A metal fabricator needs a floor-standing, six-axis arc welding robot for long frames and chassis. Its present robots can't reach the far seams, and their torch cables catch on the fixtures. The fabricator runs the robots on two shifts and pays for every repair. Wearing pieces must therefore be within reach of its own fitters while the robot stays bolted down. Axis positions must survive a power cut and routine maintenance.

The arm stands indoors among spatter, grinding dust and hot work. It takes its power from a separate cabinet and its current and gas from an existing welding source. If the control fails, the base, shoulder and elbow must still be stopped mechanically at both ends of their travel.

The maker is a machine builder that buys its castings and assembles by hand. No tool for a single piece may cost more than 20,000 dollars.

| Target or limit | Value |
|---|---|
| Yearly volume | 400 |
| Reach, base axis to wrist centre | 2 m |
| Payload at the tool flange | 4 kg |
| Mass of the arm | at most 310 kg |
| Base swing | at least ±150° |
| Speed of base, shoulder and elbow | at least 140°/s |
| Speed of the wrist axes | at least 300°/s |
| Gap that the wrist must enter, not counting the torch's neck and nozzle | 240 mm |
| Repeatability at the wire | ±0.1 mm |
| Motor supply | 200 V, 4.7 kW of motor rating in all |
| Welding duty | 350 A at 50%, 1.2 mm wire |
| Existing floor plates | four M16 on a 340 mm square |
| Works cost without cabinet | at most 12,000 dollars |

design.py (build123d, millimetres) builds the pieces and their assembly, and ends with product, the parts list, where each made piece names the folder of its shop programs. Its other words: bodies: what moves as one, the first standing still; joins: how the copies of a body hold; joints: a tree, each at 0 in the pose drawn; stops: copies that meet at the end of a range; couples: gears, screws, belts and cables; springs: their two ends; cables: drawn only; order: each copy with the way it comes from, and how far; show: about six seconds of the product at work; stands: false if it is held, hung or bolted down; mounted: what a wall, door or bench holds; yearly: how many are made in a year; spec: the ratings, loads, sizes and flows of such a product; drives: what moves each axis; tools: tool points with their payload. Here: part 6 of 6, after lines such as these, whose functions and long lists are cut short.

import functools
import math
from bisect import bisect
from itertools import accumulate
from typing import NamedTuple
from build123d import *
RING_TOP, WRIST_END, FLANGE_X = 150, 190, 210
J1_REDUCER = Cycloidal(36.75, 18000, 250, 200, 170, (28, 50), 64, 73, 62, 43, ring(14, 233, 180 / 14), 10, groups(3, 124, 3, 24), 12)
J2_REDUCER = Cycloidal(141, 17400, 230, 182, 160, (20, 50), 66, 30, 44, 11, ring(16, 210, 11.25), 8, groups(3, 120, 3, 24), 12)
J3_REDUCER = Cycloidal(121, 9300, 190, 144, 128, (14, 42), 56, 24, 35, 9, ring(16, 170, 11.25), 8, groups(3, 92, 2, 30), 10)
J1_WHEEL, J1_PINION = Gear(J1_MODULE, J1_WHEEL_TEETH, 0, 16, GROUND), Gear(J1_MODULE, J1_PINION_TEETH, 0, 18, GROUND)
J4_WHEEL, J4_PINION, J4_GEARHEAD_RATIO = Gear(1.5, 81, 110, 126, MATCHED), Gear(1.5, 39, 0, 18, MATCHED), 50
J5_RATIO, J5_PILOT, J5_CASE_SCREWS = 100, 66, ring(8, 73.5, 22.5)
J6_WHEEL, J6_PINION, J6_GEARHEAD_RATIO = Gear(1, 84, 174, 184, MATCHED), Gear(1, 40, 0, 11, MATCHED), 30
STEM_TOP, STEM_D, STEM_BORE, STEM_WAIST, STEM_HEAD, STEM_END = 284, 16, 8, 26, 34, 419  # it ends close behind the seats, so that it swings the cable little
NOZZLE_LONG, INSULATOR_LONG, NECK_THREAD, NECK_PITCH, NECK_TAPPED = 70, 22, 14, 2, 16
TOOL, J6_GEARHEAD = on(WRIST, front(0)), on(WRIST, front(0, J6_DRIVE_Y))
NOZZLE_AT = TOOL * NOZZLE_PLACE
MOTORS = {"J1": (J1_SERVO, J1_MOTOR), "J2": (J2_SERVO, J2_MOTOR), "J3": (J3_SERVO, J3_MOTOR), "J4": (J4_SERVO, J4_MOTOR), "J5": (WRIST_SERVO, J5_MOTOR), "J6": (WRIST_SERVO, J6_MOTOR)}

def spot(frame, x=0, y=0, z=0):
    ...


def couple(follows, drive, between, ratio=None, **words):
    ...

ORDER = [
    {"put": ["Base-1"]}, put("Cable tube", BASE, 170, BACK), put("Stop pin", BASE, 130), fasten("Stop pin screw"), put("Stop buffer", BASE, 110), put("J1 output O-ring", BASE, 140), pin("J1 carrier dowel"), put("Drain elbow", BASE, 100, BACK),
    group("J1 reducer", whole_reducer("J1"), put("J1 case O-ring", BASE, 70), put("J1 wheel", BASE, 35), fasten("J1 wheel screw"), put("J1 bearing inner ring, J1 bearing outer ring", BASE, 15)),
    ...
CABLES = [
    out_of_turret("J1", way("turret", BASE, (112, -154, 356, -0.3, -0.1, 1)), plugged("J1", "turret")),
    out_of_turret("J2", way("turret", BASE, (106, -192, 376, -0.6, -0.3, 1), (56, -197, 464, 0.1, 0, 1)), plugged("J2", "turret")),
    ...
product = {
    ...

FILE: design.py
    "couples": [
        couple("J1 input", "J1", "J1 reducer input, J1 reducer carrier", -J1_REDUCER.ratio, unit=True), couple("J1 rotor", "J1 input", "J1 pinion, J1 wheel", -J1_WHEEL.teeth / J1_PINION.teeth),
        couple("J2 rotor", "J2", "J2 reducer input, J2 crankshaft-1", -J2_REDUCER.ratio, unit=True), couple("J3 rotor", "J3", "J3 reducer input, J3 crankshaft-1", J3_REDUCER.ratio, unit=True),
        couple("J4 pinion", "J4", "J4 pinion, J4 wheel", -J4_WHEEL.teeth / J4_PINION.teeth), couple("J4 rotor", "J4 pinion", "J4 wave generator, J4 gearhead output", J4_GEARHEAD_RATIO, unit=True),
        couple("J5 input", "J5", "J5 wave generator, J5 reducer output", -J5_RATIO, unit=True), couple("J5 rotor", "J5 input", "Pulley-1, J5 pulley", belt="J5 belt-1"),
        couple("J6 pinion", "J6", "J6 pinion, J6 spindle", -J6_WHEEL.teeth / J6_PINION.teeth), couple("drive shaft", "J6 pinion", "J6 wave generator, J6 gearhead output", -J6_GEARHEAD_RATIO, unit=True),
        # The cross shaft lies on the axis of J5, so the J6 motor also makes one turn for each of J5, which the controller allows for; the couples leave that out
        couple("cross shaft", "drive shaft", "Mitre gear", -1), couple("J6 rotor", "cross shaft", "Pulley-2, J6 pulley", belt="J6 belt-1"),
    ],
    # The motors give 7.2, 8.6, 4.8, 0.64, 0.32 and 0.32 N m, and the gearing passes 70 to 80% of it. Their gearheads limit J4 (16 and 34 N m, times 81 / 39) and J6.
    # At full speed J1 to J3 run at 3,530 to 3,880 rpm, against 152 V of back-EMF at most (0.65 N m an ampere), and J4 to J6 at 5,460 to 5,890 rpm.
    "drives": [{"joint": joint, "by": [f"{joint} motor-1", f"{joint} rotor-1"], "rated": rated, "peak": peak, "speed": speed, "brake": True, **({"with": "J5"} if joint == "J6" else {})}
               for joint, rated, peak, speed in (("J1", 770, 2300, 165), ("J2", 970, 2690, 165), ("J3", 410, 1030, 175), ("J4", 31, 68, 340), ("J5", 24, 54, 340), ("J6", 4.5, 9, 520))],
    # The 4 kg are the rated load at the flange; the torch that is drawn is a part of them, and is counted on top here
    "tools": [{"on": "J6 spindle-1", "at": spot(TOOL, z=FLANGE_X), "payload_kg": 4}],
    "cables": CABLES,
    "order": ORDER,
    "show": [
        {"move": {"J1": -50, "J2": 55, "J3": 0, "J4": 25, "J5": -55, "J6": 60}, "seconds": 1.5},
        {"move": {"J1": -35, "J2": 68, "J3": 4, "J4": 20, "J5": -70, "J6": 110}, "seconds": 0.8},
        {"move": {"J1": 0, "J2": 64, "J3": 12, "J4": 0, "J5": -74, "J6": 0}, "seconds": 1.3, "steady": True},
        {"move": {"J1": 35, "J2": 68, "J3": 4, "J4": -20, "J5": -70, "J6": -110}, "seconds": 1.3, "steady": True},
        {"move": {"J1": 0, "J2": 0, "J3": 0, "J4": 0, "J5": 0, "J6": 0}, "seconds": 1.5},
    ],
    "stands": False,
    "mounted": ["Base-1"],
    "spec": {"grams": 280000, "volts": 200, "watts": sum(servo.watts for servo, _ in MOTORS.values()),
             "flows": [{"of": "argon", "bar": 0.2, "in": spot(TOOL, z=STEM_TOP - 14), "out": spot(NOZZLE_AT, x=5.5, z=NOZZLE_LONG - 4), "bore": 1.5}]},
}
